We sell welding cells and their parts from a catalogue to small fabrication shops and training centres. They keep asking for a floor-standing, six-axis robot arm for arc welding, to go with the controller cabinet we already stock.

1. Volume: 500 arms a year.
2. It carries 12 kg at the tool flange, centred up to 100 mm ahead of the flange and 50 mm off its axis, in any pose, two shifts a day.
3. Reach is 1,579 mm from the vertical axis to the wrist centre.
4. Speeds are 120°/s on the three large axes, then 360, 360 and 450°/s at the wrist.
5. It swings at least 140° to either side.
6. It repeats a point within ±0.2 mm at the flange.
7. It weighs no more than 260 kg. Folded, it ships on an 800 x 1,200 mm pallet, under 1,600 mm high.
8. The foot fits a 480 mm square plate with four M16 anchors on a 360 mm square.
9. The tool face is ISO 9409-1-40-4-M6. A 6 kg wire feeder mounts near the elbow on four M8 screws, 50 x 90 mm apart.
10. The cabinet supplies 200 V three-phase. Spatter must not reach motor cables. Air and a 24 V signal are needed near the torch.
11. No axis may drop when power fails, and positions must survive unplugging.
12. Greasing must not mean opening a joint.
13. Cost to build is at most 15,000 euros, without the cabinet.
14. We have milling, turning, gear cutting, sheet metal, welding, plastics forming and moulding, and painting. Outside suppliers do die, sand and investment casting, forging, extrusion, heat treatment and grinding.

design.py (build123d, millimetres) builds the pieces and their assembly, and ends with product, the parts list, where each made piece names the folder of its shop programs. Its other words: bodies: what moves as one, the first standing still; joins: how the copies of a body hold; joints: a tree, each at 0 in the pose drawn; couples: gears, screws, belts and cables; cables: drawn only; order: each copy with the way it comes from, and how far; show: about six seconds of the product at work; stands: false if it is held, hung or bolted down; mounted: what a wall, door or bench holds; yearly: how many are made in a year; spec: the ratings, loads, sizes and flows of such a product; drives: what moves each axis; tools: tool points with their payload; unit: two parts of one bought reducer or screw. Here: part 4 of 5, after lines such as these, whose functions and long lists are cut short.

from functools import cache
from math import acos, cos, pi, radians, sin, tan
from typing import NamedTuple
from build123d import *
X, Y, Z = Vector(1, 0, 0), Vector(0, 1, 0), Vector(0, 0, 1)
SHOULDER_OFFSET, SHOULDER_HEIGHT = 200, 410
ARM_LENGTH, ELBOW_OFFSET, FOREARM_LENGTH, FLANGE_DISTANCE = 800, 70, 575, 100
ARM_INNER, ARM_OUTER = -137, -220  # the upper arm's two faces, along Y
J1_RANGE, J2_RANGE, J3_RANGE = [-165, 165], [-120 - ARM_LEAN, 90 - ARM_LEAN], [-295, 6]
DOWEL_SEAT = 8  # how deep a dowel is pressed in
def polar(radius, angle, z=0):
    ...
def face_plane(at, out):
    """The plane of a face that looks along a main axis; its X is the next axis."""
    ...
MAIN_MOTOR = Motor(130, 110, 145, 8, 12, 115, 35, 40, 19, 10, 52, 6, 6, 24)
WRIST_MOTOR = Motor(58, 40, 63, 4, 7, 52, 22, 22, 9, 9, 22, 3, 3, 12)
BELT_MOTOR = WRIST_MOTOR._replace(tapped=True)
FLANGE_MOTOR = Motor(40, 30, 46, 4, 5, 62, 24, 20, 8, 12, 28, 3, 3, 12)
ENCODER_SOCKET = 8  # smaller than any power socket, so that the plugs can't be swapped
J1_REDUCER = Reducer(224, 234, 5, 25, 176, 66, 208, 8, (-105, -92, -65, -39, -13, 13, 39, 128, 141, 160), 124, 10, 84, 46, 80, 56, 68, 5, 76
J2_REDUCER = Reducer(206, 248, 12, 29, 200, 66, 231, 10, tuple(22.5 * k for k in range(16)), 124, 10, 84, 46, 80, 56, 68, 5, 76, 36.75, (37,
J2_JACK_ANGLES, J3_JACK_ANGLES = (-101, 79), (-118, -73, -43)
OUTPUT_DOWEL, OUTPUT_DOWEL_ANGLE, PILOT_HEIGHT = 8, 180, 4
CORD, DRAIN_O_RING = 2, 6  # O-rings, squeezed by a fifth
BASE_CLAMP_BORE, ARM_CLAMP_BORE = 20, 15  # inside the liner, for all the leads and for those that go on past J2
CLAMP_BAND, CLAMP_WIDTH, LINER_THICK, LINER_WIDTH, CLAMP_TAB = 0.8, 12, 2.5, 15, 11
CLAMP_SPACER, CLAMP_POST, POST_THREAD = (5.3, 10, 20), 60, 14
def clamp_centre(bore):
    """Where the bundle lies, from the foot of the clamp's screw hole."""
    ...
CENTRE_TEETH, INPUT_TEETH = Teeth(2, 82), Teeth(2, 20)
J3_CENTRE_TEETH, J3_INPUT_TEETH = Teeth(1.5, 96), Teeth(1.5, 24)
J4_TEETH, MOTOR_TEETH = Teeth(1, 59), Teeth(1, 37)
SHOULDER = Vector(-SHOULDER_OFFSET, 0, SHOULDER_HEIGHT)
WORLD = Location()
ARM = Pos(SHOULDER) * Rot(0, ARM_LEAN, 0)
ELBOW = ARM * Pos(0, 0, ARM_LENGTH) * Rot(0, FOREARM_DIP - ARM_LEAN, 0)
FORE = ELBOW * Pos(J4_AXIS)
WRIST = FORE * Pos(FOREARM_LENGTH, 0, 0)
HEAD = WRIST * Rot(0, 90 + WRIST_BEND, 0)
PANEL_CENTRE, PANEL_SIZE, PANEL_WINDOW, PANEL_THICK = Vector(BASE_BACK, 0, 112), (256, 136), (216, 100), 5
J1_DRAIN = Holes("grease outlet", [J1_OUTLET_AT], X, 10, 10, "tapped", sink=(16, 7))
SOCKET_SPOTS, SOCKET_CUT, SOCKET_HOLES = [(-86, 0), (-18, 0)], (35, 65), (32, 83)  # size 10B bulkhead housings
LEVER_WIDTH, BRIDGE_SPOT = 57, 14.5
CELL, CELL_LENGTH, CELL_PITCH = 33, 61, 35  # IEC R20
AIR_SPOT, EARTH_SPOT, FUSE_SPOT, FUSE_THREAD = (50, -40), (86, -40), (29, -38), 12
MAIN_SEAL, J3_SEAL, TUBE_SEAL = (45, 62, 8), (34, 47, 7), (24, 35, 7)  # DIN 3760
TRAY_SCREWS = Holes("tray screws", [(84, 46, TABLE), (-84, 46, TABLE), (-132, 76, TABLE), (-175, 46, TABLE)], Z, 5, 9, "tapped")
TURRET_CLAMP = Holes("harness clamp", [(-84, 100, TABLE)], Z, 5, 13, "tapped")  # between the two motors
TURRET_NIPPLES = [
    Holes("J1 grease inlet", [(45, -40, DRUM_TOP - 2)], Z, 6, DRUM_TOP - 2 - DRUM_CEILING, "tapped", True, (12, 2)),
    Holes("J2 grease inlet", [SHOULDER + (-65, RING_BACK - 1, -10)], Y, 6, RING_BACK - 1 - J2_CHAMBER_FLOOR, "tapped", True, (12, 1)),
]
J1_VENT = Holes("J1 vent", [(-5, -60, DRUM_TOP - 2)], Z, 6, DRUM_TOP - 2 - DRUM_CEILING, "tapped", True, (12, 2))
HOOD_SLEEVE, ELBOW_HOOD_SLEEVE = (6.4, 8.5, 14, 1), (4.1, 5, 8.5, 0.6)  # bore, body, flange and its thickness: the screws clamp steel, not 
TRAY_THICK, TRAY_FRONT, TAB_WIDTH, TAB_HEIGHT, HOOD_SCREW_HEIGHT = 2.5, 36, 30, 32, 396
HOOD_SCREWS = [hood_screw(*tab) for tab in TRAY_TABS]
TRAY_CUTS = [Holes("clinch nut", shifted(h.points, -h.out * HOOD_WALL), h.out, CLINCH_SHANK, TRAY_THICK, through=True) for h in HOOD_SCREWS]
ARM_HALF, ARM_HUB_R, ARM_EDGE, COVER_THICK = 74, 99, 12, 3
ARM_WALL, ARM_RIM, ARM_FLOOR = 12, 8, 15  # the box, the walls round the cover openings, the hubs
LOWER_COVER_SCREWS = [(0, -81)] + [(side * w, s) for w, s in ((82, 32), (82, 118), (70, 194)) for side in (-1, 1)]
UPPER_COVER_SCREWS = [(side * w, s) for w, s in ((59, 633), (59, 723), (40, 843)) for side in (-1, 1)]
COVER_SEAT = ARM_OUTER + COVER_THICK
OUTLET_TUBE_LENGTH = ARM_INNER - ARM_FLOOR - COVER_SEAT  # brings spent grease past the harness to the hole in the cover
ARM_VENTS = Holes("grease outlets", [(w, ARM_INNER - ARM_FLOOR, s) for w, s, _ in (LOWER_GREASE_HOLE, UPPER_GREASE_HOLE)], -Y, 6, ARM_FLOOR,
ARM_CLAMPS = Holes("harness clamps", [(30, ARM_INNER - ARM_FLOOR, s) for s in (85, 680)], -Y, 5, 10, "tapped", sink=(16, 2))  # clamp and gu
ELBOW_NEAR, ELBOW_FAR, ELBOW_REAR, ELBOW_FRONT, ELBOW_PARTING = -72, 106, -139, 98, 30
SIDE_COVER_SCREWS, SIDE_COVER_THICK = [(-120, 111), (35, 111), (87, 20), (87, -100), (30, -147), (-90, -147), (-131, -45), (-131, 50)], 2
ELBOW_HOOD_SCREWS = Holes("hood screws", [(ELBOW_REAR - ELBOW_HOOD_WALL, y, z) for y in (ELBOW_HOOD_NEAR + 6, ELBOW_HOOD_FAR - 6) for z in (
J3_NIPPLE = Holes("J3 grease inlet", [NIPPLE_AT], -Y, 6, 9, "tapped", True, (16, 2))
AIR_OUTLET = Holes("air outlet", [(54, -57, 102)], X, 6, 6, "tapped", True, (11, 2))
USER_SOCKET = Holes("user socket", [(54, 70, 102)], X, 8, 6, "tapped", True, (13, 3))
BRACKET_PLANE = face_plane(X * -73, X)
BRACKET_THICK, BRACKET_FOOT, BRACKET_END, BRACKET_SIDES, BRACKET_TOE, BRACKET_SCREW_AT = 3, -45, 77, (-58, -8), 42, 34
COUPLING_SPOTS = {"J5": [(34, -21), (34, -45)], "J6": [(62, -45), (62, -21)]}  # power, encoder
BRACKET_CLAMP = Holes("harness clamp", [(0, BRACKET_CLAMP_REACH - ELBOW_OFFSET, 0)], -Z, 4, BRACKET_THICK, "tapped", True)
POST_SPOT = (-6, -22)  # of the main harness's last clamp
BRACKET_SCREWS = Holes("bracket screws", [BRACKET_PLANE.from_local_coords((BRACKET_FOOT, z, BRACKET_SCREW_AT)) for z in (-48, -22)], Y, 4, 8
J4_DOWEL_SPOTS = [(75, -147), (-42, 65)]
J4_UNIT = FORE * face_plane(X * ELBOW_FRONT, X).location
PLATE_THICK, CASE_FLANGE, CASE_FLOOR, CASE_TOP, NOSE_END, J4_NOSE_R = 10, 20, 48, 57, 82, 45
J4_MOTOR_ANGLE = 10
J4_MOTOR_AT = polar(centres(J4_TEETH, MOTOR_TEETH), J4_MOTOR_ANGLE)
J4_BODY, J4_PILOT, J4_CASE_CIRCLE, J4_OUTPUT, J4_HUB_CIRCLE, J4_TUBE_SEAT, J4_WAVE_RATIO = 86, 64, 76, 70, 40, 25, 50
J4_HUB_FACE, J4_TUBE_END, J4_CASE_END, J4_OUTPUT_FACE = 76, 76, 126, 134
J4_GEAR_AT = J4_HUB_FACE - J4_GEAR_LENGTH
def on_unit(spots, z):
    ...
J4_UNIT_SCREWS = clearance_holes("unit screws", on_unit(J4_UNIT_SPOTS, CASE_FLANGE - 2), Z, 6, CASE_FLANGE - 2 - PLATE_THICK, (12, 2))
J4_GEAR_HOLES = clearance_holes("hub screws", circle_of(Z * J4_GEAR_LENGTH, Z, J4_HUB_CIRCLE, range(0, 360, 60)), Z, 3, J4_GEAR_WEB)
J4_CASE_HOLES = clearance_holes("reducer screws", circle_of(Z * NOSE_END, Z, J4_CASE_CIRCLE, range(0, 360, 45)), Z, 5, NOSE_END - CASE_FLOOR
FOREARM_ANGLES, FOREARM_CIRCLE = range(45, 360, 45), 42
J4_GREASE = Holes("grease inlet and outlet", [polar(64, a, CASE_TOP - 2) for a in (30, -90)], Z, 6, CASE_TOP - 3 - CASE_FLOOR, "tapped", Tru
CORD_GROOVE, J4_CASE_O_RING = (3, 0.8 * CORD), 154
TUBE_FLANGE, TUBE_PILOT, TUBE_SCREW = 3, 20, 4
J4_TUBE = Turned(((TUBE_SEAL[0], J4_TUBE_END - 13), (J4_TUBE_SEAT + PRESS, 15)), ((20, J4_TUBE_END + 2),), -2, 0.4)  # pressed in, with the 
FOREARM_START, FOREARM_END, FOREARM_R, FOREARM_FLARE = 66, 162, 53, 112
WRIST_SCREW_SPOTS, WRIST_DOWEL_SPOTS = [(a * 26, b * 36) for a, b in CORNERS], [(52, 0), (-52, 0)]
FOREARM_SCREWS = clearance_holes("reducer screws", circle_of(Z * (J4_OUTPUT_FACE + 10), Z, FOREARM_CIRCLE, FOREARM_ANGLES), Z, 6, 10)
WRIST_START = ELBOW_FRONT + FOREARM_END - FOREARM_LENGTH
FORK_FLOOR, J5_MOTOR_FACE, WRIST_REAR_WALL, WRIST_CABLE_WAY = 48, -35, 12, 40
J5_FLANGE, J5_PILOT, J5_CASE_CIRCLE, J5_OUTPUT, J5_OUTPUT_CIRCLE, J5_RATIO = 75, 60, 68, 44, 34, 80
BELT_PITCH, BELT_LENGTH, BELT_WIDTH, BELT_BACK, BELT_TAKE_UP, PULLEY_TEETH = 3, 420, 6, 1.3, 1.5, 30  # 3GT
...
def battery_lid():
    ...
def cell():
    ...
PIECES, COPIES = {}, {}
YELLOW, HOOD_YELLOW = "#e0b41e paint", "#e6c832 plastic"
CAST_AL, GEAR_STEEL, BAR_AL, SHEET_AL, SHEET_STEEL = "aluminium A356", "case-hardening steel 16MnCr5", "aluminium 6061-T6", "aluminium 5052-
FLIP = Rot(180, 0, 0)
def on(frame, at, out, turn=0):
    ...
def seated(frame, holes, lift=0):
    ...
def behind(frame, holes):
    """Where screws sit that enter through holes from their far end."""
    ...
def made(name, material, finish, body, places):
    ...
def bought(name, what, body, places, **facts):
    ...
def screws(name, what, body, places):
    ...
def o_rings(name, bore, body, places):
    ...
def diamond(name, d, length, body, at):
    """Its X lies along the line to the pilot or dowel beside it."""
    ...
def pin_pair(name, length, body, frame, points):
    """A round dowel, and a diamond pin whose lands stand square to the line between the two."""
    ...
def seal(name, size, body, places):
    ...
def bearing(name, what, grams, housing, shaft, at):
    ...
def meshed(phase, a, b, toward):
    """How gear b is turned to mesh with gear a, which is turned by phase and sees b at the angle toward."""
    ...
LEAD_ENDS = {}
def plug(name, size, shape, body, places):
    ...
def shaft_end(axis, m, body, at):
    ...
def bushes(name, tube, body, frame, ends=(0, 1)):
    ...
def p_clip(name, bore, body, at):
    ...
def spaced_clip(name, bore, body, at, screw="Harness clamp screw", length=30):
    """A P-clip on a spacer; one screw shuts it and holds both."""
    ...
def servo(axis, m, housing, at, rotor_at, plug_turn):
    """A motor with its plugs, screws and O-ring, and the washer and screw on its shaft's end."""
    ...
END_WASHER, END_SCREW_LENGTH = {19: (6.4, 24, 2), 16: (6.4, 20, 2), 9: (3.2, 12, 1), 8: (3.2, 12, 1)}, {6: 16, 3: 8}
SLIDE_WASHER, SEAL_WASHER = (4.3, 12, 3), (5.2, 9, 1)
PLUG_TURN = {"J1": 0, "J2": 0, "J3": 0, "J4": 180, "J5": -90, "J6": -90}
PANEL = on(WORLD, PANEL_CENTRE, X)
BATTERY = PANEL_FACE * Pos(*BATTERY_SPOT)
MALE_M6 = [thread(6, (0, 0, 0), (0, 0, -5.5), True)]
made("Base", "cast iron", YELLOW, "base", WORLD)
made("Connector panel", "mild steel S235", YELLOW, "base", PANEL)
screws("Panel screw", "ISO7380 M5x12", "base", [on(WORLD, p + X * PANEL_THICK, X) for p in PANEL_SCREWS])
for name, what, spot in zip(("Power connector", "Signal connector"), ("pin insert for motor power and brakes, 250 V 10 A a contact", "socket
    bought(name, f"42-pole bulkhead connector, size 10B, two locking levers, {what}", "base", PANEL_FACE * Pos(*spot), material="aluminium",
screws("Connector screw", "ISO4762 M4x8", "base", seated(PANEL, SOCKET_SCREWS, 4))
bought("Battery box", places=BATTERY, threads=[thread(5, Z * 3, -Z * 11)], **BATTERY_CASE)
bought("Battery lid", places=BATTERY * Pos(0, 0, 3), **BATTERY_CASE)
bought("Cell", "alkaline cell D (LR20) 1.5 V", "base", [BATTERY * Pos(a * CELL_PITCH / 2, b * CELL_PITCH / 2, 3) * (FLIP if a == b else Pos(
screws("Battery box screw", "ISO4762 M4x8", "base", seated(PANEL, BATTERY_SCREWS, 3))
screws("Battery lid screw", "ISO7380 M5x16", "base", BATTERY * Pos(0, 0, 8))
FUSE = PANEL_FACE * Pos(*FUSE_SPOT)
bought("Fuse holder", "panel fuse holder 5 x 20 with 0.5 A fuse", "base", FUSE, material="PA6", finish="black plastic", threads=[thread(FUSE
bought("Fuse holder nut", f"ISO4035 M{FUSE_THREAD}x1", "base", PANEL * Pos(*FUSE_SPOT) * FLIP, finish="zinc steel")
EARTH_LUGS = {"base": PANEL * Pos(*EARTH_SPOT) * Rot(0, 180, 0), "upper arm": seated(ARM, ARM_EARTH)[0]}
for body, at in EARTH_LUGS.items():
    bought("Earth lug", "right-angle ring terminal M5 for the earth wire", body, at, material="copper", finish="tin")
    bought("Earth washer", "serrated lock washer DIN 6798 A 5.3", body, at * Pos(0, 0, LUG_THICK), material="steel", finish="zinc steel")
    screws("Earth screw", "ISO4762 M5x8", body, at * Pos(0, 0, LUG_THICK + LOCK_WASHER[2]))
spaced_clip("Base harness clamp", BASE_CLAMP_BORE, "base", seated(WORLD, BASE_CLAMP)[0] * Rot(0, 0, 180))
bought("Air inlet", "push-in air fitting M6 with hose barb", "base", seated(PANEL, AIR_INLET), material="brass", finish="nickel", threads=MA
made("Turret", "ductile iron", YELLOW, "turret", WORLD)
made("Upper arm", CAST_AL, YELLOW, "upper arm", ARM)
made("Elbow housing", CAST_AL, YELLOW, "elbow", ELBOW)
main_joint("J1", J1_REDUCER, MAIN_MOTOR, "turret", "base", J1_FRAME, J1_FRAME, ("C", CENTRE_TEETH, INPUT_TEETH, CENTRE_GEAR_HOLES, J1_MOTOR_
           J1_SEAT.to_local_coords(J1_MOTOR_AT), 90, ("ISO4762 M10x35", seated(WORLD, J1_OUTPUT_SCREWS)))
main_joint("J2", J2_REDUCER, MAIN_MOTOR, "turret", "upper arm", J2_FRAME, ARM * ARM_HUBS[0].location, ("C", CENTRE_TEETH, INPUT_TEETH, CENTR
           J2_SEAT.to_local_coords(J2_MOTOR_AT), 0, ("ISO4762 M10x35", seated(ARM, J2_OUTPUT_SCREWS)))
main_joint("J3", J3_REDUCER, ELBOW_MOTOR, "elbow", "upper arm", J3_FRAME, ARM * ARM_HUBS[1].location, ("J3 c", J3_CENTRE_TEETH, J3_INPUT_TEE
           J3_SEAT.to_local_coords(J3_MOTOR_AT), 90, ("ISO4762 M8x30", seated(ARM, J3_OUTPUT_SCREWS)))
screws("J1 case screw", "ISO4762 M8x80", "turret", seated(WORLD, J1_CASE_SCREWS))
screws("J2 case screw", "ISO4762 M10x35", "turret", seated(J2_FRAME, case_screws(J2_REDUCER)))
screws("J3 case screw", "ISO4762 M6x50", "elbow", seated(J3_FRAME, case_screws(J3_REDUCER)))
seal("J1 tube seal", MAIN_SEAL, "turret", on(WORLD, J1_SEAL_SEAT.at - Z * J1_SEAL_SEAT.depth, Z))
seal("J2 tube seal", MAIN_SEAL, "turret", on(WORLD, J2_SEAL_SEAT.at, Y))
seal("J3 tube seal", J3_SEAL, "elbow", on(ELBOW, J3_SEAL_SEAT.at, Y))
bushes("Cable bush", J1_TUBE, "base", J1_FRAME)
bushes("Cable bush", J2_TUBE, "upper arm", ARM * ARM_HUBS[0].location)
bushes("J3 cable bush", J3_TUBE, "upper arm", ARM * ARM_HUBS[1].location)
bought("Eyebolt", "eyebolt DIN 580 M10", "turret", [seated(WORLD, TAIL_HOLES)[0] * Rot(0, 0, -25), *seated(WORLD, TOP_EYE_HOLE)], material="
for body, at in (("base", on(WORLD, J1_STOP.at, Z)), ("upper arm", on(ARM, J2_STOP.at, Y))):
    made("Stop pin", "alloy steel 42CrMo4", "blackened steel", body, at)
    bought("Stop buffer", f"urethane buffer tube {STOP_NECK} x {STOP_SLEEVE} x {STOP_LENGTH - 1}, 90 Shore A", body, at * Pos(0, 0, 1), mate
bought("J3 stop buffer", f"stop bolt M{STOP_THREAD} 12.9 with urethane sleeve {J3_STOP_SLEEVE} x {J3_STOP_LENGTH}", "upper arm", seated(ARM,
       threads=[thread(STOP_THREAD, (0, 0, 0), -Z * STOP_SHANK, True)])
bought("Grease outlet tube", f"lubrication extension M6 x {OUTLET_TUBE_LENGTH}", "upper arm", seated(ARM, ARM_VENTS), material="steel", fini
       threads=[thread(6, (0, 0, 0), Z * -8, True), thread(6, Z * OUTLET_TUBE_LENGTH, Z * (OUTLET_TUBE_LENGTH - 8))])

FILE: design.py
screws("J1 outlet plug", "ISO4026 M10x10", "base", seated(WORLD, J1_DRAIN, 2.5))
J4_PORTS = seated(J4_UNIT, J4_GREASE)
for body, places in (("turret", [p for h in TURRET_NIPPLES for p in seated(WORLD, h)]), ("elbow", seated(ELBOW, J3_NIPPLE) + J4_PORTS[:1])):
    bought("Grease nipple", "grease nipple DIN 71412 A M6", body, places, material="steel", finish="zinc steel", threads=MALE_M6)
for body, places in (("turret", seated(WORLD, J1_VENT)), ("upper arm", seated(ARM, ARM_VENTS, OUTLET_TUBE_LENGTH)), ("elbow", J4_PORTS[1:])):
    screws("Grease plug", "ISO4026 M6x6", body, places)
made("Hood tray", SHEET_STEEL, YELLOW, "turret", WORLD)
screws("Tray screw", "ISO4762 M5x10", "turret", seated(WORLD, TRAY_SCREWS, TRAY_THICK))
bought("Tray nut", "CLINCH M6", "turret", [on(WORLD, h.points[0] - h.out * TRAY_THICK, -h.out) for h in TRAY_CUTS], finish="zinc steel")
made("Shoulder hood", "ABS", HOOD_YELLOW, "turret", WORLD)
bought("Shoulder hood sleeve", "flanged spacer sleeve for M6", "turret", [p for h in HOOD_SCREWS for p in seated(WORLD, h)], material="steel", finish="blackened steel")
screws("Shoulder hood screw", "ISO7380 M6x10", "turret", [p for h in HOOD_SCREWS for p in seated(WORLD, h, HOOD_SLEEVE[3])])

# upper arm and elbow covers
ARM_COVERS = ARM * side_plane(COVER_SEAT).location
SIDE_COVER_AT = ELBOW * side_plane(ELBOW_FAR + SIDE_COVER_THICK).location
made("Lower arm cover", SHEET_AL, YELLOW, "upper arm", ARM_COVERS)
made("Upper arm cover", SHEET_AL, YELLOW, "upper arm", ARM_COVERS)
screws("Lower cover screw", "ISO7380 M8x16", "upper arm", [ARM_COVERS * Pos(w, s, COVER_THICK) for w, s in LOWER_COVER_SCREWS])
screws("Upper cover screw", "ISO7380 M6x12", "upper arm", [ARM_COVERS * Pos(w, s, COVER_THICK) for w, s in UPPER_COVER_SCREWS])
ARM_CLAMP_AT, GUIDE_AT = (p * Rot(0, 0, 180) for p in seated(ARM, ARM_CLAMPS))
spaced_clip("Base harness clamp", BASE_CLAMP_BORE, "turret", seated(WORLD, TURRET_CLAMP, TRAY_THICK)[0] * Rot(0, 0, -90), "Turret clamp screw", 35)
spaced_clip("Harness clamp", ARM_CLAMP_BORE, "upper arm", ARM_CLAMP_AT)
bought("Harness guide", f"cable fairlead, smooth eye {GUIDE_BORE} mm", "upper arm", GUIDE_AT, material="PA6", finish="black plastic")
screws("Harness guide screw", "ISO4762 M5x12", "upper arm", GUIDE_AT * Pos(0, 0, 5))
made("Elbow hood", "ABS", HOOD_YELLOW, "elbow", ELBOW)
bought("Elbow hood sleeve", "flanged spacer sleeve for M4", "elbow", seated(ELBOW, ELBOW_HOOD_SCREWS), material="steel", finish="blackened steel")
screws("Elbow hood screw", "ISO7380 M4x10", "elbow", seated(ELBOW, ELBOW_HOOD_SCREWS, ELBOW_HOOD_SLEEVE[3]))
made("Elbow side cover", SHEET_AL, YELLOW, "elbow", SIDE_COVER_AT)
screws("Side cover screw", "ISO7380 M4x8", "elbow", [SIDE_COVER_AT * Pos(x, z) * FLIP for x, z in SIDE_COVER_SCREWS])
AIR_OUTLET_AT = seated(ELBOW, AIR_OUTLET)[0] * Rot(0, 0, 90)
bought("Air outlet", "push-in elbow air fitting M6 with hose barb", "elbow", AIR_OUTLET_AT, material="brass", finish="black plastic", threads=MALE_M6)
bought("Air plug", "blanking plug 6 mm for push-in fittings", "elbow", on(AIR_OUTLET_AT, (5, 0, 11), X), material="PP", finish="white plastic")
bought("User socket", "screw-in panel socket M8, 6-pole, 24 V, with cap, for the torch's collision sensor", "elbow", seated(ELBOW, USER_SOCKET), material="brass", finish="nickel",
       threads=[thread(8, (0, 0, 0), Z * -8, True)])

# the wrist harness plugs into the main harness in the elbow
BRACKET = ELBOW * BRACKET_PLANE.location
BRACKET_CLAMP_AT = seated(BRACKET, BRACKET_CLAMP)[0] * Rot(0, 0, 90)
made("Harness bracket", SHEET_STEEL, "blackened steel", "elbow", BRACKET)
screws("Bracket screw", "ISO4762 M4x10", "elbow", seated(ELBOW, BRACKET_SCREWS, BRACKET_THICK))
bought("Elbow harness clamp", "cable ring clamp 13 mm on a post", "elbow", BRACKET_CLAMP_AT, material="steel", finish="zinc steel")
screws("Ring clamp screw", "ISO4762 M4x20", "elbow", BRACKET_CLAMP_AT * Pos(0, 0, POST_HEIGHT))
POST_AT = BRACKET * Pos(*POST_SPOT, BRACKET_THICK) * Rot(0, 0, 180)
bought("Clamp post", f"hexagon spacer M5 x {CLAMP_POST}, tapped at both ends", "elbow", POST_AT, material="steel", finish="zinc steel",
       threads=[thread(5, (0, 0, 0), Z * POST_THREAD), thread(5, Z * CLAMP_POST, Z * (CLAMP_POST - POST_THREAD))])
p_clip("Harness clamp", ARM_CLAMP_BORE, "elbow", POST_AT * Pos(0, 0, CLAMP_POST))
screws("Clamp post screw, thread lock", "ISO4762 M5x12", "elbow", [POST_AT * Pos(0, 0, CLAMP_POST + 2 * CLAMP_BAND), POST_AT * Pos(0, 0, -BRACKET_THICK) * FLIP])
COUPLINGS = {}
for axis, spots in COUPLING_SPOTS.items():
    for kind, size, spot in zip(("power", "encoder"), (WRIST_MOTOR.socket, ENCODER_SOCKET), spots):
        at, tip = BRACKET * Pos(*spot, BRACKET_THICK) * FLIP, BRACKET_THICK + size
        bought(f"Wrist {kind} socket", f"keyed panel socket M{size} for the {kind} lead", "elbow", at, material="zinc", finish="nickel", threads=[thread(size, (0, 0, 0), Z * tip, True, 1)])
        bought(f"Wrist {kind} socket nut", f"ISO4035 M{size}x1", "elbow", at * Pos(0, 0, BRACKET_THICK), finish="zinc steel")
        plug(f"Wrist {kind} plug", size, "straight crimp-contact", "elbow", at * Pos(0, 0, tip))
        COUPLINGS.setdefault(axis, []).append([("elbow", at, Z * z, Z) for z in (-COUPLING_BACK, tip + 1.25 * size)])

# J4: the motor's pinion turns the gear on the wave generator of a hollow strain wave reducer
J4_ROTOR = J4_UNIT * Pos(J4_MOTOR_AT) * Rot(0, 0, meshed(0, J4_TEETH, MOTOR_TEETH, J4_MOTOR_ANGLE)) * FLIP
made("J4 motor plate", BAR_AL, YELLOW, "elbow", J4_UNIT)
made("J4 gear case", CAST_AL, YELLOW, "elbow", J4_UNIT)
o_rings("J4 case O-ring", J4_CASE_O_RING, "elbow", J4_UNIT * Pos(0, 0, PLATE_THICK + 0.4 * CORD))
pin_pair("J4 unit", 24, "elbow", J4_UNIT, on_unit(J4_DOWEL_SPOTS, 0))
screws("J4 unit screw", "ISO4762 M6x30", "elbow", seated(J4_UNIT, J4_UNIT_SCREWS))
servo("J4", WRIST_MOTOR, "elbow", J4_UNIT * Pos(J4_MOTOR_AT) * Rot(0, 0, 90) * FLIP, J4_ROTOR, PLUG_TURN["J4"])
made("Motor pinion", GEAR_STEEL, "steel", "J4 rotor", J4_ROTOR * Pos(0, 0, -WRIST_MOTOR.shoulder) * FLIP)
J4_WAVE = {"what": f"hollow strain wave reducer size 25, {J4_WAVE_RATIO}:1, 39 N m, with crossed-roller output bearing, input bearings and seals", "places": J4_UNIT, "material": "steel"}
bought("J4 reducer case", body="elbow", finish="blackened steel", grams=800, threads=threads_of(J4_CASE_THREADS), **J4_WAVE)
bought("J4 reducer output", body="forearm", finish="steel", grams=650, threads=threads_of(J4_OUTPUT_THREADS), **J4_WAVE)
bought("J4 wave generator", body="J4 input", finish="steel", grams=230, threads=threads_of(J4_HUB_THREADS), **J4_WAVE)
o_rings("J4 reducer O-ring", J4_PILOT + 1, "elbow", J4_UNIT * Pos(0, 0, NOSE_END + 0.4 * CORD))
bought("J4 seal washer", "copper sealing ring DIN 7603 A, {} x {} x {}".format(*SEAL_WASHER), "elbow", behind(J4_UNIT, J4_CASE_HOLES), material="copper", finish="copper")
screws("J4 case screw", "ISO4762 M5x45", "elbow", [at * Pos(0, 0, SEAL_WASHER[2]) for at in behind(J4_UNIT, J4_CASE_HOLES)])
seal("J4 tube seal", TUBE_SEAL, "elbow", J4_UNIT * Pos(0, 0, PLATE_THICK) * FLIP)
made("J4 gear", GEAR_STEEL, "steel", "J4 input", J4_UNIT * Pos(0, 0, J4_GEAR_AT))
screws("J4 gear screw", "ISO4762 M3x12", "J4 input", behind(J4_UNIT * Pos(0, 0, J4_GEAR_AT), J4_GEAR_HOLES))
made("J4 cable tube", "steel C45", "blackened steel", "forearm", J4_UNIT)
bushes("J4 cable bush", J4_TUBE, "forearm", J4_UNIT, [0])
made("Forearm", CAST_AL, YELLOW, "forearm", J4_UNIT)
screws("Forearm screw", "ISO4762 M6x20", "forearm", seated(J4_UNIT, FOREARM_SCREWS))
diamond("Forearm dowel", 6, 16, "forearm", J4_UNIT * Pos(FOREARM_CIRCLE / 2, 0, J4_OUTPUT_FACE + DOWEL_SEAT) * FLIP)

# J5: a toothed belt in the near arm of the fork turns the wave generator of a flat strain wave reducer
GEAR_SIDE, CABLE_SIDE = (on(WRIST, (0, 0, 0), out) for out in (-Y, Y))
J5_MOTOR = on(WRIST, J5_MOTOR_AT, Y, -90)
made("Wrist housing", CAST_AL, YELLOW, "forearm", WRIST)
screws("Wrist screw", "ISO4762 M6x25", "forearm", seated(WRIST, WRIST_SCREWS))
pin_pair("Wrist", 16, "forearm", J4_UNIT, [(x, y, FOREARM_END) for x, y in WRIST_DOWEL_SPOTS])
bought("Hole plug", "barbed hole plug 12 mm", "forearm", seated(WRIST, ACCESS_HOLES), material="rubber NBR", finish="black rubber")
bought("Wrist grommet", "slit cable grommet 40 mm", "forearm", on(WRIST, X * WRIST_START, -X), material="rubber NBR", finish="black rubber")
servo("J5", BELT_MOTOR, "forearm", J5_MOTOR, J5_MOTOR, PLUG_TURN["J5"])
bought("J5 motor washer", "hardened thick washer {} x {} x {}".format(*SLIDE_WASHER), "forearm", seated(WRIST, J5_MOTOR_SCREWS), material="steel", finish="zinc steel")
J5_WAVE = {"what": f"flat strain wave reducer size 20, {J5_RATIO}:1, 33 N m mean load, with crossed-roller output bearing, input bearings and seals", "material": "steel"}
bought("J5 reducer case", body="forearm", places=GEAR_SIDE, finish="blackened steel", grams=340, **J5_WAVE)
bought("J5 reducer output", body="head", places=on(HEAD, (0, 0, 0), -Y), finish="steel", grams=140, threads=threads_of(J5_OUTPUT_THREADS), **J5_WAVE)
bought("J5 wave generator", body="J5 input", places=GEAR_SIDE, finish="steel", grams=90, threads=threads_of(J5_END_THREAD), **J5_WAVE)
screws("J5 case screw", "ISO4762 M3x16", "forearm", seated(GEAR_SIDE, J5_CASE_SCREWS))
PULLEY = f"flanged timing pulley 3GT, {PULLEY_TEETH} teeth, bore {BELT_MOTOR.shaft} with keyway"
bought("J5 motor pulley", f"{PULLEY} and hub", "J5 rotor", J5_MOTOR * Pos(0, 0, -BELT_MOTOR.shoulder) * FLIP, material="aluminium", finish="aluminium")
bought("J5 reducer pulley", PULLEY, "J5 input", GEAR_SIDE * Pos(0, 0, PULLEY_FROM), material="aluminium", finish="aluminium")
shaft_end("J5", BELT_MOTOR, "J5 input", GEAR_SIDE * Pos(0, 0, PULLEY_FROM + PULLEY_SEAT))
bought("J5 belt", f"timing belt {BELT_LENGTH}-3GT-{BELT_WIDTH}", "forearm", WRIST * side_plane(-PULLEY_FROM - PULLEY_WIDTH / 2).location * Pos(J5_MOTOR_AT.X / 2, 0), material="rubber CR", finish="black rubber")
made("J5 trunnion", "steel C45", "blackened steel", "forearm", CABLE_SIDE)
screws("Trunnion screw", "ISO7380 M4x10", "forearm", seated(CABLE_SIDE, TRUNNION_SCREWS))
bushes("Cable bush", J5_TRUNNION, "forearm", CABLE_SIDE, [1])
bought("Lead clip", "cable clip for two leads", "forearm", seated(WRIST, LEAD_CLIP), material="PA6", finish="black plastic")
screws("Lead clip screw", "ISO4762 M4x12", "forearm", seated(WRIST, LEAD_CLIP, CLIP_FOOT))
made("Wrist gear cover", BAR_AL, YELLOW, "forearm", WRIST)
made("Wrist cable cover", BAR_AL, YELLOW, "forearm", WRIST)
screws("Gear cover screw", "ISO4762 M5x12", "forearm", seated(WRIST, cover_screws(-1)))
screws("Cable cover screw", "ISO4762 M5x12", "forearm", seated(WRIST, cover_screws(1)))
made("Wear plate", SHEET_STEEL, "blackened steel", "forearm", WRIST * Pos(TOP_PLATE_AT))
screws("Wear plate screw", "ISO7380 M4x8", "forearm", [WRIST * Pos(TOP_PLATE_AT + (0, y, TOP_PLATE_SIZE[2])) for y in TOP_PLATE_SCREWS])

# wrist head and J6
J6_MOTOR = HEAD * Pos(0, 0, J6_MOTOR_FACE) * FLIP
made("Wrist head", CAST_AL, YELLOW, "head", HEAD)
made("Wrist cap", CAST_AL, YELLOW, "head", HEAD)
screws("Cap screw", "ISO4762 M4x40", "head", seated(HEAD, CAP_SCREWS))
bought("Guide pin", "hardened dowel pin ISO 8734 A 6 x 60", "head", seated(HEAD, GUIDE_PIN, -GUIDE_PIN.depth), material="bearing steel 100Cr6", finish="blackened steel")
screws("J5 output screw", "ISO4762 M5x12", "head", behind(HEAD, J5_OUTPUT_HOLES))
diamond("J5 dowel", 4, 10, "head", seated(HEAD, J5_DOWEL, -J5_DOWEL_SEAT))
bearing("J5 bearing", "ball bearing 6809-2RS 45 x 58 x 7", 40, "head", "forearm", CABLE_SIDE * Pos(0, 0, J5_BEARING_AT))
bought("Cable tie", "cable tie 3.6 mm", "head", HEAD * Pos(0, 0, TIE_AT), material="PA6", finish="black plastic")
servo("J6", FLANGE_MOTOR, "head", J6_MOTOR, J6_MOTOR, PLUG_TURN["J6"])  # its screws' threads open into the grease, and are sealed by their thread locker
STRAIN_WAVE = {"what": "strain wave reducer size 17, 50:1, with crossed-roller output bearing and seal", "places": HEAD, "material": "steel"}
bought("J6 reducer case", body="head", finish="blackened steel", grams=480, **STRAIN_WAVE)
bought("J6 reducer output", body="flange", finish="steel", grams=380, threads=threads_of(J6_OUTPUT_THREADS), **STRAIN_WAVE)
bought("J6 wave generator", body="J6 rotor", finish="steel", grams=80, **STRAIN_WAVE)
o_rings("J6 case O-ring", J6_CASE_O_RING, "head", HEAD * Pos(0, 0, HEAD_FRONT + 0.4 * CORD))
screws("J6 case screw", "ISO4762 M5x16", "head", seated(HEAD, J6_CASE_SCREWS))
made("Tool flange", "steel C45", "blackened steel", "flange", HEAD)
screws("Flange screw", "ISO4762 M4x12", "flange", seated(HEAD, FLANGE_SCREWS))
diamond("Flange dowel", 6, 12, "flange", HEAD * Pos(20, 0, J6_OUTPUT_TO + FLANGE_DOWEL_SEAT) * FLIP)


# ================================================================ harness
def point_in(frame, point):
    return (frame * Pos(Vector(point))).position


def way_in(frame, way):
    return (point_in(frame, way) - frame.position).normalized()


class Run(NamedTuple):
    """A length of a trunk: its stations, which of its lanes a lead takes there, and its twist as drawn."""
    stations: list
    lane: int = 0
    twist: float = 0


def gripped(copy, bore, way):
    """Where the bundle enters and leaves a clamp."""
    (body, at), centre = copy, clamp_centre(bore)
    return [(body, WORLD, point_in(at, centre) + way * (end * LINER_WIDTH / 2), way) for end in (-1, 1)]


# Four clamps grip the main harness: in the base, on the turret, low in the upper arm and in the elbow. Between them the leads lie untied and
# turn freely in the tubes and the guide: J1 twists 1 m of them, J2 0.6 m and J3 0.85 m. Each length is clamped untwisted with its
# axis in the middle of its range, so the J2 and J3 lengths are twisted in the folded pose
HARNESS_Y, HARNESS_BEND, ARM_BEND = ARM_INNER - ARM_FLOOR - HARNESS_HEIGHT, 50, 44
J1_LOOP_LOW, J1_ARCH_FROM, J1_ARCH_SPAN, J2_LOOP_FROM = 100, 570, Vector(-84, 42), 175

BASE_GRIP, TURRET_GRIP = (gripped(copy, BASE_CLAMP_BORE, way) for copy, way in zip(COPIES["Base harness clamp"], (-X, Y)))
ARM_GRIP, ELBOW_GRIP = (gripped(copy, ARM_CLAMP_BORE, way) for copy, way in zip(COPIES["Harness clamp"], (way_in(ARM, Z), Y)))
J1_LOOP_HIGH, J2_LOOP_R = BASE_GRIP[1][2], (TURRET_GRIP[1][2].X - SHOULDER.X) / 2
J1_FREE = [  # a hanging loop in the base, up the axis, and an arch under the hood
    ("base", WORLD, (J1_LOOP_HIGH.X - HARNESS_BEND, J1_LOOP_HIGH.Y / 2, (J1_LOOP_HIGH.Z + J1_LOOP_LOW) / 2), (0, -J1_LOOP_HIGH.Y, J1_LOOP_LOW - J1_LOOP_HIGH.Z)),
    ("base", WORLD, (-HARNESS_BEND, 0, J1_LOOP_LOW), X), ("base", WORLD, Z * (J1_LOOP_LOW + HARNESS_BEND), Z), ("turret", WORLD, Z * J1_ARCH_FROM, Z),
    ("turret", WORLD, J1_ARCH_SPAN / 2 + Z * (J1_ARCH_FROM + J1_ARCH_SPAN.length / 2), J1_ARCH_SPAN),
    *[("turret", WORLD, J1_ARCH_SPAN + Z * z, -Z) for z in (J1_ARCH_FROM, SHOULDER_HEIGHT + HARNESS_BEND)],
]
J2_FREE = [  # a loop over the tray, and along the axis under the J2 motor
    ("turret", Pos(SHOULDER), (2 * J2_LOOP_R, J2_LOOP_FROM, 0), Y), ("turret", Pos(SHOULDER), (J2_LOOP_R, J2_LOOP_FROM + J2_LOOP_R, 0), -X),
    ("turret", Pos(SHOULDER), Y * J2_LOOP_FROM, -Y), ("upper arm", ARM, Y * (HARNESS_Y + ARM_BEND), -Y),
    ("upper arm", ARM, ((GUIDE_REACH + clamp_centre(ARM_CLAMP_BORE).Y) / 2, HARNESS_Y, ARM_BEND), (0.2, 0, 1)),
]
J3_FREE = [  # up the whole arm, through the guide, and along the axis
    ("upper arm", ARM, (0, HARNESS_Y, ARM_LENGTH / 3), Z), ("upper arm", ARM, (0, HARNESS_Y, 0.6 * ARM_LENGTH), Z), ("upper arm", GUIDE_AT, (0, -GUIDE_REACH, HARNESS_HEIGHT), -X),
    ("upper arm", ARM, (0, HARNESS_Y, ARM_LENGTH - ARM_BEND), Z), ("upper arm", ARM, (0, HARNESS_Y + ARM_BEND, ARM_LENGTH), Y),
]
TO_TURRET = [Run(BASE_GRIP + J1_FREE + TURRET_GRIP)]
TO_ARM = TO_TURRET + [Run(J2_FREE + ARM_GRIP[:1], lane=1, twist=sum(J2_RANGE) / 2), Run(ARM_GRIP[1:], lane=1)]
TO_ELBOW = TO_ARM + [Run(J3_FREE + ELBOW_GRIP[:1], lane=1, twist=-sum(J3_RANGE) / 2), Run(ELBOW_GRIP[1:], lane=1)]
# J4 winds and unwinds a loose coil in the elbow: 0.6 m of lead lie between the clamp and the wrist's grommet
COIL_START, COIL_R, COIL_PITCH, COIL_ANGLE = -25, 24, 18, 630
J4_COIL = [
    ("elbow", FORE * face_plane((COIL_START, -COIL_R, -COIL_R), X).location, polar(COIL_R, -a, COIL_PITCH * a / 360), polar(2 * pi * COIL_R, -a - 90, COIL_PITCH))
    for a in range(0, COIL_ANGLE + 1, 45)
]
THROUGH_J4 = [
    ("elbow", FORE, BRACKET_PLANE.origin - X * POST_HEIGHT, X), ("elbow", FORE, X * (COIL_START - COIL_R - 4), X), *J4_COIL,
    ("elbow", FORE, X * (COIL_START + COIL_PITCH * COIL_ANGLE / 360 + COIL_R + 4), X), ("elbow", FORE, X * (ELBOW_FRONT - 8), X), ("forearm", WRIST, X * (WRIST_START + 16), X),
]
# J5 winds and unwinds a spiral over the trunnion: 0.4 m of lead lie between the clip and the tie on the J6 motor
SPIRAL_OUTER, SPIRAL_INNER, SPIRAL_ANGLE, SPIRAL_DIVE = 28, (16, 12), 450, ((495, 3, 0.5), (540, 13, 1), (585, 25, 0.8))  # dive: angle, depth, slope


def j5_spiral(k):
    frame, inner, level = CABLE_SIDE, SPIRAL_INNER[k], FORK_FLOOR + CLIP_HEIGHT - 3 + 5 * k
    closing = (SPIRAL_OUTER - inner) / SPIRAL_ANGLE
    flat = [("forearm", frame, polar(SPIRAL_OUTER - closing * a, a, level), polar(1, a + 95)) for a in range(0, SPIRAL_ANGLE + 1, 45)]
    return flat + [("forearm", frame, polar(inner, a, level - deep * (1 + 0.15 * k)), polar(1, a + 90, -slope * (1 + 0.6 * k))) for a, deep, slope in SPIRAL_DIVE]


def branch(axis, k):
    """The way from the trunk to a motor's power plug (k = 0) or encoder plug (1)."""
    side = 1 - 2 * k
    if axis == "J1":  # round to the motor's back
        return [("turret", WORLD, (-76, 168, 480), (0.4, 0.3, 1))] * k
    if axis == "J2":  # up between the two motors
        return [("turret", WORLD, (-98, 138 + 12 * k, 450), Z), ("turret", WORLD, (-98, 115 + 60 * k, 555), (0, -0.3 * side, 1))]
    if axis == "J4":  # across from the clamp in an S
        return [("elbow", ELBOW, (6, 17, -11), (0.4, 0.1, -0.9)) if k else ("elbow", ELBOW, (31, 21, -8), (0.9, -0.2, -0.4))]
    if axis == "J5":  # the power lead in a wide bow
        return [("forearm", WRIST, (-228, -26, 6), X)] * (1 - k)
    if axis != "J6":
        return []
    clip = Vector(LEAD_CLIP.points[0]) + (0, CLIP_HEIGHT - 3 + 5 * k, CLIP_REACH)
    return [  # past the J5 motor, along the far arm of the fork, round the spiral, through the trunnion and back beside the J6 motor
        ("forearm", WRIST, (-215, clip.Y, 29), X), ("forearm", WRIST, (-150, clip.Y, 29), X), ("forearm", WRIST, clip, X), *j5_spiral(k),
        ("head", HEAD, (SPIRAL_INNER[k] - 2, 25, -6), (-0.3, -0.2, -1)), ("head", HEAD, (side * 3, TIE_LEADS, TIE_AT), -Z),
        ("head", HEAD, (side * 6, 24 - 2 * k, -66 + 4 * k), -Z),
    ]


def bundled(trunk, *lanes):
    """One lead's stations along a trunk: it keeps its lane (radius, angle) in the bundle, which twists evenly along each run."""
    stations, across, before, last = [], X, Z, point_in(*trunk[0].stations[0][1:3])
    for run, k, twist in trunk:
        (radius, angle), points = lanes[k], [point_in(frame, point) for _, frame, point, _ in run]
        steps = [(b - a).length for a, b in zip([last, *points], points)]
        for (body, frame, _, way), point, step in zip(run, points, steps):
            way = way_in(frame, way)
            along = Axis((0, 0, 0), way)
            across -= (before + way) * (across.dot(way) / (1 + before.dot(way)))
            across, before, last = across.rotate(along, twist * step / sum(steps)), way, point
            stations.append((body, WORLD, point + across.rotate(along, angle) * radius, way))
    return stations


def lead(d, finish, *stations):
    return {"d": d, "finish": finish, "through": [[body, list(point_in(frame, point)), list(way_in(frame, way))] for body, frame, point, way in stations]}


def from_socket(k, lane):
    x, y = SOCKET_SPOTS[k]
    aside = polar(*lane) * 1.5
    return "base", PANEL, (x + aside.Y, y + aside.X, PANEL_THICK - 20), -Z


def socket_contact(k, across, up):
    x, y = SOCKET_SPOTS[k]
    return PANEL, (x + across, y + up, PANEL_THICK - 20 - 3 * k), Z


def panel_wire(d, colour, *stations):
    return lead(d, f"{colour} plastic", *[("base", *station) for station in stations])


# Supply rails, all from the controller cabinet through the two base connectors:
#   200 V three-phase from one servo amplifier an axis; peak 16 A on J1 and J2, 12 A on J3, 4.5 A on J4, 2.5 A on J5 (its reducer's limit), 2.7 A on J6
#   90 V DC, 0.3 A a brake, from the brake relay; the stop chain drops it together with the amplifiers' contactor
#   5 V DC, 0.3 A an encoder, from the axis board; 6 V from the four D cells keeps the counts while it is off
#   24 V DC, 0.5 A, from the input board, for the sensor on the elbow's user socket
# Each motor has one power lead (U, V, W, earth, brake pair; ETFE cores of 1.5 mm2 on J1 and J2, 1 on J3, 0.75 on J4 to J6; the earths
# of J5 and J6 have 1 as far as the elbow, so that the longest earth path, 4.1 m to J6, has 0.09 ohm)
# from the power connector, where each phase of J1 to J3 takes two contacts and the
# earths share the frame contact, and one encoder lead (5 V, 0 V, 6 V, serial pair) from the signal connector. Two bridges on that
# connector's back join the cells to the 6 V and 0 V cores of all six, so the counts are kept with the cabinet's cable pulled.
# The J5 and J6 leads part at the bracket in the elbow: they pass J4 with bare crimp contacts, which then click into their straight plugs.
# The arm carries no board of its own.
# The breaker and the fuses of these rails are in the cabinet; the cells have theirs in the panel. Base and upper arm have
# their own earth wires, and the other links are earthed through the frames of their motors.
# All leads of the main harness are PUR-sheathed robot cable, rated for a torsion of 360 degrees a metre each way; the air hose is polyurethane.
# The lanes are the closest packing, as the clamps make it: 21.4 across as far as the turret, 16.6 beyond.
LANES = {  # trunk; diameter and lanes of the power lead, and of the encoder lead
    "J1": (TO_TURRET, (7, (7.2, 318)), (5, (8.2, 273))),
    "J2": (TO_TURRET, (7, (7.2, 227)), (5, (8.2, 182))),
    "J3": (TO_ELBOW, (6, (1, 277), (5.3, 278)), (4, (4.5, 158), (6.3, 228))),
    "J4": (TO_ELBOW, (5, (8.2, 49), (5.8, 43)), (4, (4.9, 8), (2.4, 348))),
    "J5": (TO_ELBOW, (5, (8.2, 121), (5.8, 145)), (4, (8.7, 151), (6.3, 189))),
    "J6": (TO_ELBOW, (5, (8.2, 85), (5.8, 94)), (3.5, (8.9, 354), (6.5, 325))),
}
SENSOR_LANES, AIR_LANES, EARTH_LANES = ((8.7, 19), (6.3, 0)), ((4.1, 102), (2.5, 208)), ((4.2, 52), (1.8, 101))
WRIST_LANES = {"J5": ((2.7, 0), (4, 270)), "J6": ((2.7, 180), (4, 90))}
SHEATHS = ("black rubber", "grey rubber")
BOW_DEPTH, BOW_R = 47, 20  # from the plugs behind the bracket round to its clamp


def motor_leads(axis, k, trunk, d, *lanes):
    """The lead from the base to a motor; that of a wrist motor is in two lengths."""
    from_base, to_motor = [from_socket(k, lanes[0]), *bundled(trunk, *lanes)], [*branch(axis, k), LEAD_ENDS[axis][k]]
    if axis not in COUPLINGS:
        return [lead(d, SHEATHS[k], *from_base, *to_motor)]
    arrives, leaves = COUPLINGS[axis][k]
    spot, centre = (Vector(*p, -BOW_DEPTH) for p in (COUPLING_SPOTS[axis][k], (0, -ELBOW_OFFSET)))
    way = (centre - spot).normalized()
    bow = [("elbow", BRACKET, p, way) for p in (spot + way * BOW_R, centre - way * BOW_R)]
    return [lead(d, SHEATHS[k], *from_base, arrives), lead(d, SHEATHS[k], leaves, *bow, *bundled([Run(THROUGH_J4)], WRIST_LANES[axis][k]), *to_motor)]


CABLES = [
    cable for axis, (trunk, *leads) in LANES.items() for k, sizes in enumerate(leads) for cable in motor_leads(axis, k, trunk, *sizes)
] + [
    lead(4, SHEATHS[1], from_socket(1, SENSOR_LANES[0]), *bundled(TO_ELBOW, *SENSOR_LANES), ("elbow", ELBOW, (12, 40, 66), (0, 0.6, 0.8)), ("elbow", COPIES["User socket"][0][1], Z * -8, Z)),
    lead(4, "blue plastic", *[("base", PANEL, (*AIR_SPOT, z), -Z) for z in (PANEL_THICK + BARB_END, -66)], ("base", WORLD, (10, 24, 74), (0, -1, 0.2)), ("base", WORLD, (14, -62, 128), (0, -1, 1)),
         *bundled(TO_ELBOW, *AIR_LANES), ("elbow", ELBOW, (12, 26, 24), (0.3, 0, 1)), ("elbow", ELBOW, (12, -30, 80), (0, -1, 0.8)), ("elbow", AIR_OUTLET_AT, Z * BARB_END, Z)),
    lead(3, "green plastic", from_socket(0, EARTH_LANES[0]), *bundled(TO_ARM, *EARTH_LANES), ("upper arm", EARTH_LUGS["upper arm"], LUG_BARREL, -Z)),
    panel_wire(3, "green", (EARTH_LUGS["base"], LUG_BARREL, Z), (PANEL, (0, -52, -62), -X), socket_contact(0, 0, -28)),
    panel_wire(2, "red", (BATTERY, (-28, -30, -CELL_LENGTH - 1), -Z), (FUSE, (7, 8, -76), (-0.4, -1, 0)), (FUSE, FUSE_TERMINALS[1], Z)),
    panel_wire(2, "red", (FUSE, FUSE_TERMINALS[0], -Z), (FUSE, (-14, 6, -52), (-1, 0.5, 0)), socket_contact(1, BRIDGE_SPOT, -26)),
    panel_wire(2, "black", (BATTERY, (-37, 17, -50), -X), socket_contact(1, -BRIDGE_SPOT, 26)),
]


# ================================================================ order of assembly
def copies(*names):
    """Every copy of each piece named; a name that ends in its number stands for that copy."""
    return [c for n in names for c in ([f"{n}-{k + 1}" for k in range(len(COPIES[n]))] if n in COPIES else [n])]


def put(frame, way, travel, *names):
    return {"put": copies(*names), "from": list(way_in(frame, way)), "travel": travel}


def where(copy):
    name, _, number = copy.rpartition("-")
    return COPIES[name][int(number) - 1][1]


def fit(*names, travel=60):
    """Each of these goes in along its own axis, one step a name."""
    return [put(where(copies(n)[0]), Z, travel, n) for n in names]


def group(name, first, *steps):
    return {"group": name, "steps": [{"put": copies(*first)}, *steps]}


def rings(name, *numbers):
    return [f"{name} {ring} ring-{k}" for k in numbers for ring in ("outer", "inner")]


def motor_parts(axis):
    return [f"{axis} motor {part}" for part in ("stator", "rotor", "brake", "encoder")]


def motor_group(axis, pinion):
    at = where(f"{axis} motor stator-1")
    sealed = [put(at, -Z, 70, f"{axis} motor O-ring")] if f"{axis} motor O-ring" in COPIES else []
    return group(f"{axis} motor", motor_parts(axis), *sealed, *fit(pinion, f"{axis} end washer-1", f"{axis} end screw-1"))


def clip_parts(name, number):
    return f"{name}-{number}", f"{name} liner-{number}"


def mount_motor(axis, travel):
    return [put(where(f"{axis} motor stator-1"), Z, travel, f"@{axis} motor"), *fit(f"{axis} motor screw", travel=200)]


def reducer_group(axis, gear, *liners):
    at = where(f"{axis} reducer case-1")
    return group(f"{axis} reducer", [f"{axis} reducer {part}" for part in ("case", "output", "input")],
                 *fit(f"{axis} case O-ring", gear, f"{axis} hub screw", travel=80),
                 put(at, -Z, 30, f"{axis} tube O-ring"), put(at, -Z, 170, f"{axis} cable tube"), *fit(f"{axis} tube screw", *liners),
                 put(at, -Z, 30, f"{axis} output O-ring", f"Drain O-ring-{axis[1]}"))


ORDER = [
    {"put": ["Base-1"]},  # on an open stand, so that the screws under J1 can be reached
    *fit("J1 dowel", "Stop pin-1", "Stop buffer-1"),
    reducer_group("J1", "Centre gear-1", "Cable bush-1", "Cable bush-2"), put(WORLD, Z, 60, "@J1 reducer"), *fit("J1 output screw", travel=240),
    *fit("J1 outlet plug", travel=240),
    group("turret", ["Turret"], *fit("J1 tube seal", "J2 tube seal", "Grease nipple-1", "Grease nipple-2", "Grease plug-1", "Eyebolt", travel=120)),
    put(WORLD, Z, 180, "@turret"), *fit("J1 case screw", travel=300),
    reducer_group("J2", "Centre gear-2", "Cable bush-3", "Cable bush-4"), put(WORLD, -Y, 130, "@J2 reducer"), *fit("J2 case screw"),
    group("upper arm", ["Upper arm"], *fit("J2 dowel", "J3 dowel", "Stop pin-2", "Stop buffer-2", "J3 stop buffer", travel=90),
          *fit("Earth lug-2", "Earth washer-2", "Earth screw-2", "Harness guide", "Harness guide screw", travel=90)),
    put(WORLD, -Y, 80, "@upper arm"), *fit("J2 output screw", travel=120),
    group("tray", ["Hood tray"], *fit(*copies("Tray nut"), travel=15)), put(WORLD, Z, 250, "@tray"),
    *fit("Tray screw", "Clamp spacer-2", travel=250), put(WORLD, Z, 250, *clip_parts("Base harness clamp", 2)), *fit("Turret clamp screw", travel=250),
    motor_group("J1", "Input gear-1"), *mount_motor("J1", 220),
    motor_group("J2", "Input gear-2"), *mount_motor("J2", 250),
    *fit("J1 plug", "J1 encoder plug", "J2 plug", "J2 encoder plug", travel=15), put(WORLD, Z, 230, "Shoulder hood"), *fit(*copies("Shoulder hood sleeve", "Shoulder hood screw")),
    # the elbow is built on the bench
    reducer_group("J3", "J3 centre gear", *copies("J3 cable bush")), motor_group("J3", "J3 input gear"), motor_group("J4", "Motor pinion-1"),
    group("J4 plate", ["J4 motor plate"], put(J4_UNIT, Z, 30, "J4 tube seal"), *mount_motor("J4", 50)),
    group("J4 reducer", ["J4 reducer case", "J4 reducer output", "J4 wave generator"], put(J4_UNIT, -Z, 40, "J4 reducer O-ring"), put(J4_UNIT, -Z, 40, "J4 gear"),
          *fit("J4 gear screw", travel=80), put(J4_UNIT, -Z, 80, "J4 cable tube"), *fit("J4 cable bush")),
    group("J4 case", ["J4 gear case"], put(J4_UNIT, Z, 100, "@J4 reducer"), *fit("J4 seal washer", "J4 case screw", travel=100), *fit("Grease nipple-4", "Grease plug-4", travel=100),
          put(J4_UNIT, -Z, 30, "J4 case O-ring")),
    group("bracket", ["Harness bracket"], put(BRACKET, Z, 60, "Wrist power socket", "Wrist encoder socket"),
          *fit("Wrist power socket nut", "Wrist encoder socket nut", "Elbow harness clamp", "Ring clamp screw")),
    group("elbow", ["Elbow housing"], *fit("J3 tube seal", "Grease nipple-3", "Air outlet", "Air plug", "User socket", "J4 unit dowel", "J4 unit diamond pin"),
          put(ELBOW, Y, 170, "@bracket"), *fit("Bracket screw", travel=170),
          put(J4_UNIT, Z, 130, "@J4 plate"), put(J4_UNIT, Z, 80, "@J4 case"), *fit("J4 unit screw"),
          put(WORLD, -Y, 80, "@J3 reducer"), *fit("J3 case screw", travel=80), *mount_motor("J3", 200)),
    put(WORLD, Y, 80, "@elbow"), *fit("J3 output screw", "Grease outlet tube", "Grease plug-2", "Grease plug-3", travel=120),
    group("forearm", ["Forearm"], *fit("Forearm dowel", "Wrist dowel", "Wrist diamond pin", travel=80)), put(J4_UNIT, Z, 100, "@forearm"), *fit("Forearm screw"),
    group("wrist", ["Wrist housing"], *fit("Wrist grommet", travel=30)), put(WRIST, X, 40, "@wrist"), *fit("Wrist screw", travel=380), *fit("Hole plug", travel=170),
    # the empty head goes into the fork, and is screwed to the J5 reducer through its bearing
    group("head", ["Wrist head"], *fit("J5 dowel"), put(WRIST, Y, 20, *rings("J5 bearing", 1)), *fit("Guide pin")), put(WRIST, X, 130, "@head"),
    group("J5 reducer", ["J5 reducer case", "J5 reducer output", "J5 wave generator"], *fit("J5 reducer pulley", "J5 end washer-2", "J5 end screw-2")),
    put(WRIST, -Y, 50, "@J5 reducer"), *fit("J5 case screw"), *fit("J5 output screw", travel=120), *fit("J5 trunnion", "Trunnion screw", "Cable bush-5"),
    group("J6 motor", motor_parts("J6"), put(HEAD, Z, 70, "J6 motor O-ring")),
    put(HEAD, -Z, 130, "@J6 motor"), *fit("J6 motor screw", travel=130), put(HEAD, Z, 40, "J6 wave generator"), *fit("J6 end washer", "J6 end screw"),
    group("J6 reducer", ["J6 reducer case", "J6 reducer output"], put(HEAD, -Z, 30, "J6 case O-ring")), put(HEAD, Z, 50, "@J6 reducer"), *fit("J6 case screw", travel=130),
    group("flange", ["Tool flange"], *fit("Flange dowel")), put(HEAD, Z, 130, "@flange"), *fit("Flange screw", travel=130),
    motor_group("J5", "J5 motor pulley"), put(WRIST, Y, 150, "@J5 motor"), {"put": copies("J5 belt"), "in_place": "wound"}, *fit("J5 motor washer", "J5 motor screw"),
    put(WRIST, -Y, 20, "Wrist gear cover"), *fit("Gear cover screw", "Wear plate", "Wear plate screw", travel=30),
    # the wrist harness is fed contacts first: the J6 leads past their motor and out through the trunnion, then all four back through J4
    *fit("Wrist power plug", "Wrist encoder plug", "J6 plug", "J6 encoder plug", travel=12), *fit("Lead clip", "Lead clip screw"), {"put": copies("Cable tie"), "in_place": "tied"},
    put(HEAD, -Z, 70, "Wrist cap"), *fit("Cap screw", travel=80),
    # all four clamps are drawn shut on the harness's length marks, with J1 to J3 in the middle of their ranges and the leads lying straight
    *fit("Clamp spacer-1", travel=240), put(WORLD, -Z, 240, *clip_parts("Base harness clamp", 1)), *fit("Harness clamp screw-1", travel=240),
    *fit("Clamp spacer-3", travel=90), put(WORLD, -Y, 90, *clip_parts("Harness clamp", 1)), *fit("Harness clamp screw-2", travel=90),
    group("elbow clamp", ["Clamp post"], put(POST_AT, Z, 30, *clip_parts("Harness clamp", 2)), *fit("Clamp post screw, thread lock-1")),
    {"put": ["@elbow clamp"], "path": [list(way_in(ELBOW, X) * 14), list(Y * 130)]}, *fit("Clamp post screw, thread lock-2", travel=90),
    # the rest of the harness is plugged in, then the covers go on
    group("panel", ["Connector panel"], *fit("Power connector", "Signal connector", "Connector screw", "Earth lug-1", "Earth washer-1", "Earth screw-1", "Air inlet"),
          *fit("Fuse holder", "Fuse holder nut", "Battery box", "Battery box screw", travel=80)),
    put(WORLD, X, 180, "@panel"), *fit("Panel screw"), put(WORLD, X, 120, "Cell"), *fit("Battery lid", "Battery lid screw"),
    *fit("J3 plug", "J3 encoder plug", "J4 plug", "J4 encoder plug", "J5 plug", "J5 encoder plug", travel=15),
    put(WRIST, Y, 20, "Wrist cable cover"), *fit("Cable cover screw"),
    put(ELBOW, Y, 20, "Elbow side cover"), *fit("Side cover screw"), put(ELBOW, -X, 50, "Elbow hood"), *fit("Elbow hood sleeve", "Elbow hood screw"),
    *fit("Lower arm cover", "Upper arm cover", "Lower cover screw", "Upper cover screw"),
]


# ================================================================ joints and drives
def hinge(name, parent, child, frame, way=Z, span=None):
    joint = {"name": name, "type": "hinge", "on": parent, "moves": child, "at": list(frame.position), "axis": list(way_in(frame, way))}
    return joint | {"range": span} if span else joint


def spinner(body, parent, copy, frame):
    """A shaft of a gear train: it turns all round, parallel to the frame's Z."""
    return hinge(body, parent, body, Pos(where(copy).position), way_in(frame, Z))


def mesh(follows, drive, follower, driver, follower_teeth, driver_teeth):
    return {"follows": follows, "drive": drive, "ratio": -driver_teeth.count / follower_teeth.count, "between": [follower, driver]}


def drive(axis, torque, ratio, efficiency, speed, bears):
    """Rated torque from the motor's own, three times that at the peak, both held to what the gearing bears (rated, peak)."""
    rated, peak = (min(k * torque * ratio * efficiency, most) for k, most in zip((1, 3), bears))
    return {"joint": axis, "by": [f"{axis} motor stator-1", f"{axis} motor rotor-1"], "rated": int(rated), "peak": int(peak), "speed": speed, "brake": True}

MAIN_STAGE, J3_STAGE = CENTRE_TEETH.count / INPUT_TEETH.count, J3_CENTRE_TEETH.count / J3_INPUT_TEETH.count
J4_RATIO = J4_TEETH.count / MOTOR_TEETH.count * J4_WAVE_RATIO
BODIES = {}
for name, placings in COPIES.items():
    for k, (body, _) in enumerate(placings):
        BODIES.setdefault(body, []).append(f"{name}-{k + 1}")
PRESSED = [  # dowels are pressed into the links and slide into the reducers, so that no press works through a bearing
    ("J1 dowel-1", "Base-1"), ("J2 dowel-1", "Upper arm-1"), ("J3 dowel-1", "Upper arm-1"),
    *[(f"{name} {pin}-1", host) for name, host in (("J4 unit", "Elbow housing-1"), ("Wrist", "Forearm-1")) for pin in ("dowel", "diamond pin")],
    ("J1 tube seal-1", "Turret-1"), ("J2 tube seal-1", "Turret-1"), ("J3 tube seal-1", "Elbow housing-1"), ("Air plug-1", "Air outlet-1"),
    ("J4 tube seal-1", "J4 motor plate-1"), ("J4 cable tube-1", "J4 reducer output-1"), ("J4 cable bush-1", "J4 cable tube-1"), ("Forearm dowel-1", "Forearm-1"),
    ("J5 dowel-1", "Wrist head-1"), ("J5 bearing outer ring-1", "Wrist head-1"), ("Flange dowel-1", "Tool flange-1"), ("Guide pin-1", "Wrist head-1"),
    *zip(copies("Stop pin"), ("Base-1", "Upper arm-1")), *zip(copies("Stop buffer"), copies("Stop pin")),
    *zip(copies("Cable bush"), ["J1 cable tube-1"] * 2 + ["J2 cable tube-1"] * 2 + ["J5 trunnion-1"]),
    *[(copy, host) for name, host in (
        ("J3 cable bush", "J3 cable tube-1"), ("Hole plug", "Wrist housing-1"), ("Wrist grommet", "Wrist housing-1"), ("Tray nut", "Hood tray-1")) for copy in copies(name)],
]


def placed(name, piece):
    return [at * piece for _, at in COPIES[name]]


if __name__ == "__main__":
    assembly = Compound(children=[
        *placed("Base", make_base()),  # Base
        *placed("Connector panel", make_connector_panel()),  # Connector panel
        *placed("Panel screw", button_screw(5, 12)),  # Panel screw
        *placed("Power connector", panel_socket(power=True)),  # Power connector
        *placed("Signal connector", panel_socket(power=False)),  # Signal connector
        *placed("Connector screw", cap_screw(4, 8)),  # Connector screw
        *placed("Battery box", battery_box()),  # Battery box
        *placed("Battery lid", battery_lid()),  # Battery lid
        *placed("Cell", cell()),  # Cell
        *placed("Battery box screw", cap_screw(4, 8)),  # Battery box screw
        *placed("Battery lid screw", button_screw(5, 16)),  # Battery lid screw
        *placed("Fuse holder", fuse_holder()),  # Fuse holder
        *placed("Fuse holder nut", thin_nut(FUSE_THREAD, 18)),  # Fuse holder nut
        *placed("Earth lug", earth_lug()),  # Earth lug
        *placed("Earth washer", washer(*LOCK_WASHER)),  # Earth washer
        *placed("Earth screw", cap_screw(5, 8)),  # Earth screw
        *placed("Base harness clamp", harness_clamp(BASE_CLAMP_BORE)),  # Base harness clamp
        *placed("Base harness clamp liner", clamp_liner(BASE_CLAMP_BORE)),  # Base harness clamp liner
        *placed("Ring clamp screw", cap_screw(4, 20)),  # Ring clamp screw
        *placed("Air inlet", air_fitting()),  # Air inlet
        *placed("Turret", make_turret()),  # Turret
        *placed("Upper arm", make_upper_arm()),  # Upper arm
        *placed("Elbow housing", make_elbow_housing()),  # Elbow housing
        *placed("J1 reducer case", reducer_case(J1_REDUCER)),  # J1 reducer case
        *placed("J1 reducer output", reducer_output(J1_REDUCER)),  # J1 reducer output
        *placed("J1 reducer input", reducer_input(J1_REDUCER)),  # J1 reducer input
        *placed("J1 case O-ring", o_ring(case_o_ring(J1_REDUCER))),  # J1 case O-ring
        *placed("J1 output O-ring", o_ring(output_o_ring(J1_REDUCER))),  # J1 output O-ring
        *placed("Drain O-ring", o_ring(DRAIN_O_RING)),  # Drain O-ring
        *placed("J1 dowel", diamond_pin(OUTPUT_DOWEL, 16)),  # J1 dowel
        *placed("J1 output screw", cap_screw(10, 35)),  # J1 output screw
        *placed("J1 cable tube", make_j1_cable_tube()),  # J1 cable tube
        *placed("J1 tube O-ring", o_ring(J1_REDUCER.hollow)),  # J1 tube O-ring
        *placed("J1 tube screw", button_screw(TUBE_SCREW, 10)),  # J1 tube screw
        *placed("Centre gear", make_centre_gear()),  # Centre gear
        *placed("J1 hub screw", cap_screw(5, 20)),  # J1 hub screw
        *placed("J1 motor stator", motor_stator(MAIN_MOTOR)),  # J1 motor stator
        *placed("J1 motor rotor", motor_rotor(MAIN_MOTOR)),  # J1 motor rotor
        *placed("J1 motor brake", motor_brake(MAIN_MOTOR)),  # J1 motor brake
        *placed("J1 motor encoder", motor_encoder(MAIN_MOTOR)),  # J1 motor encoder
        *placed("J1 plug", cable_plug(MAIN_MOTOR.socket, PLUG_TURN["J1"])),  # J1 plug
        *placed("J1 encoder plug", cable_plug(ENCODER_SOCKET, PLUG_TURN["J1"])),  # J1 encoder plug
        *placed("J1 motor screw", cap_screw(8, 25)),  # J1 motor screw
        *placed("J1 motor O-ring", o_ring(motor_o_ring(MAIN_MOTOR))),  # J1 motor O-ring
        *placed("J1 end washer", washer(*END_WASHER[MAIN_MOTOR.shaft])),  # J1 end washer
        *placed("J1 end screw", cap_screw(6, 16)),  # J1 end screw
        *placed("Input gear", make_input_gear()),  # Input gear
        *placed("J2 reducer case", reducer_case(J2_REDUCER, J2_JACK_ANGLES)),  # J2 reducer case
        *placed("J2 reducer output", reducer_output(J2_REDUCER)),  # J2 reducer output
        *placed("J2 reducer input", reducer_input(J2_REDUCER)),  # J2 reducer input
        *placed("J2 case O-ring", o_ring(case_o_ring(J2_REDUCER))),  # J2 case O-ring
        *placed("J2 output O-ring", o_ring(output_o_ring(J2_REDUCER))),  # J2 output O-ring
        *placed("J2 dowel", diamond_pin(OUTPUT_DOWEL, 16)),  # J2 dowel
        *placed("J2 output screw", cap_screw(10, 35)),  # J2 output screw
        *placed("J2 cable tube", make_j2_cable_tube()),  # J2 cable tube
        *placed("J2 tube O-ring", o_ring(J2_REDUCER.hollow)),  # J2 tube O-ring
        *placed("J2 tube screw", button_screw(TUBE_SCREW, 10)),  # J2 tube screw
        *placed("J2 hub screw", cap_screw(5, 20)),  # J2 hub screw
        *placed("J2 motor stator", motor_stator(MAIN_MOTOR)),  # J2 motor stator
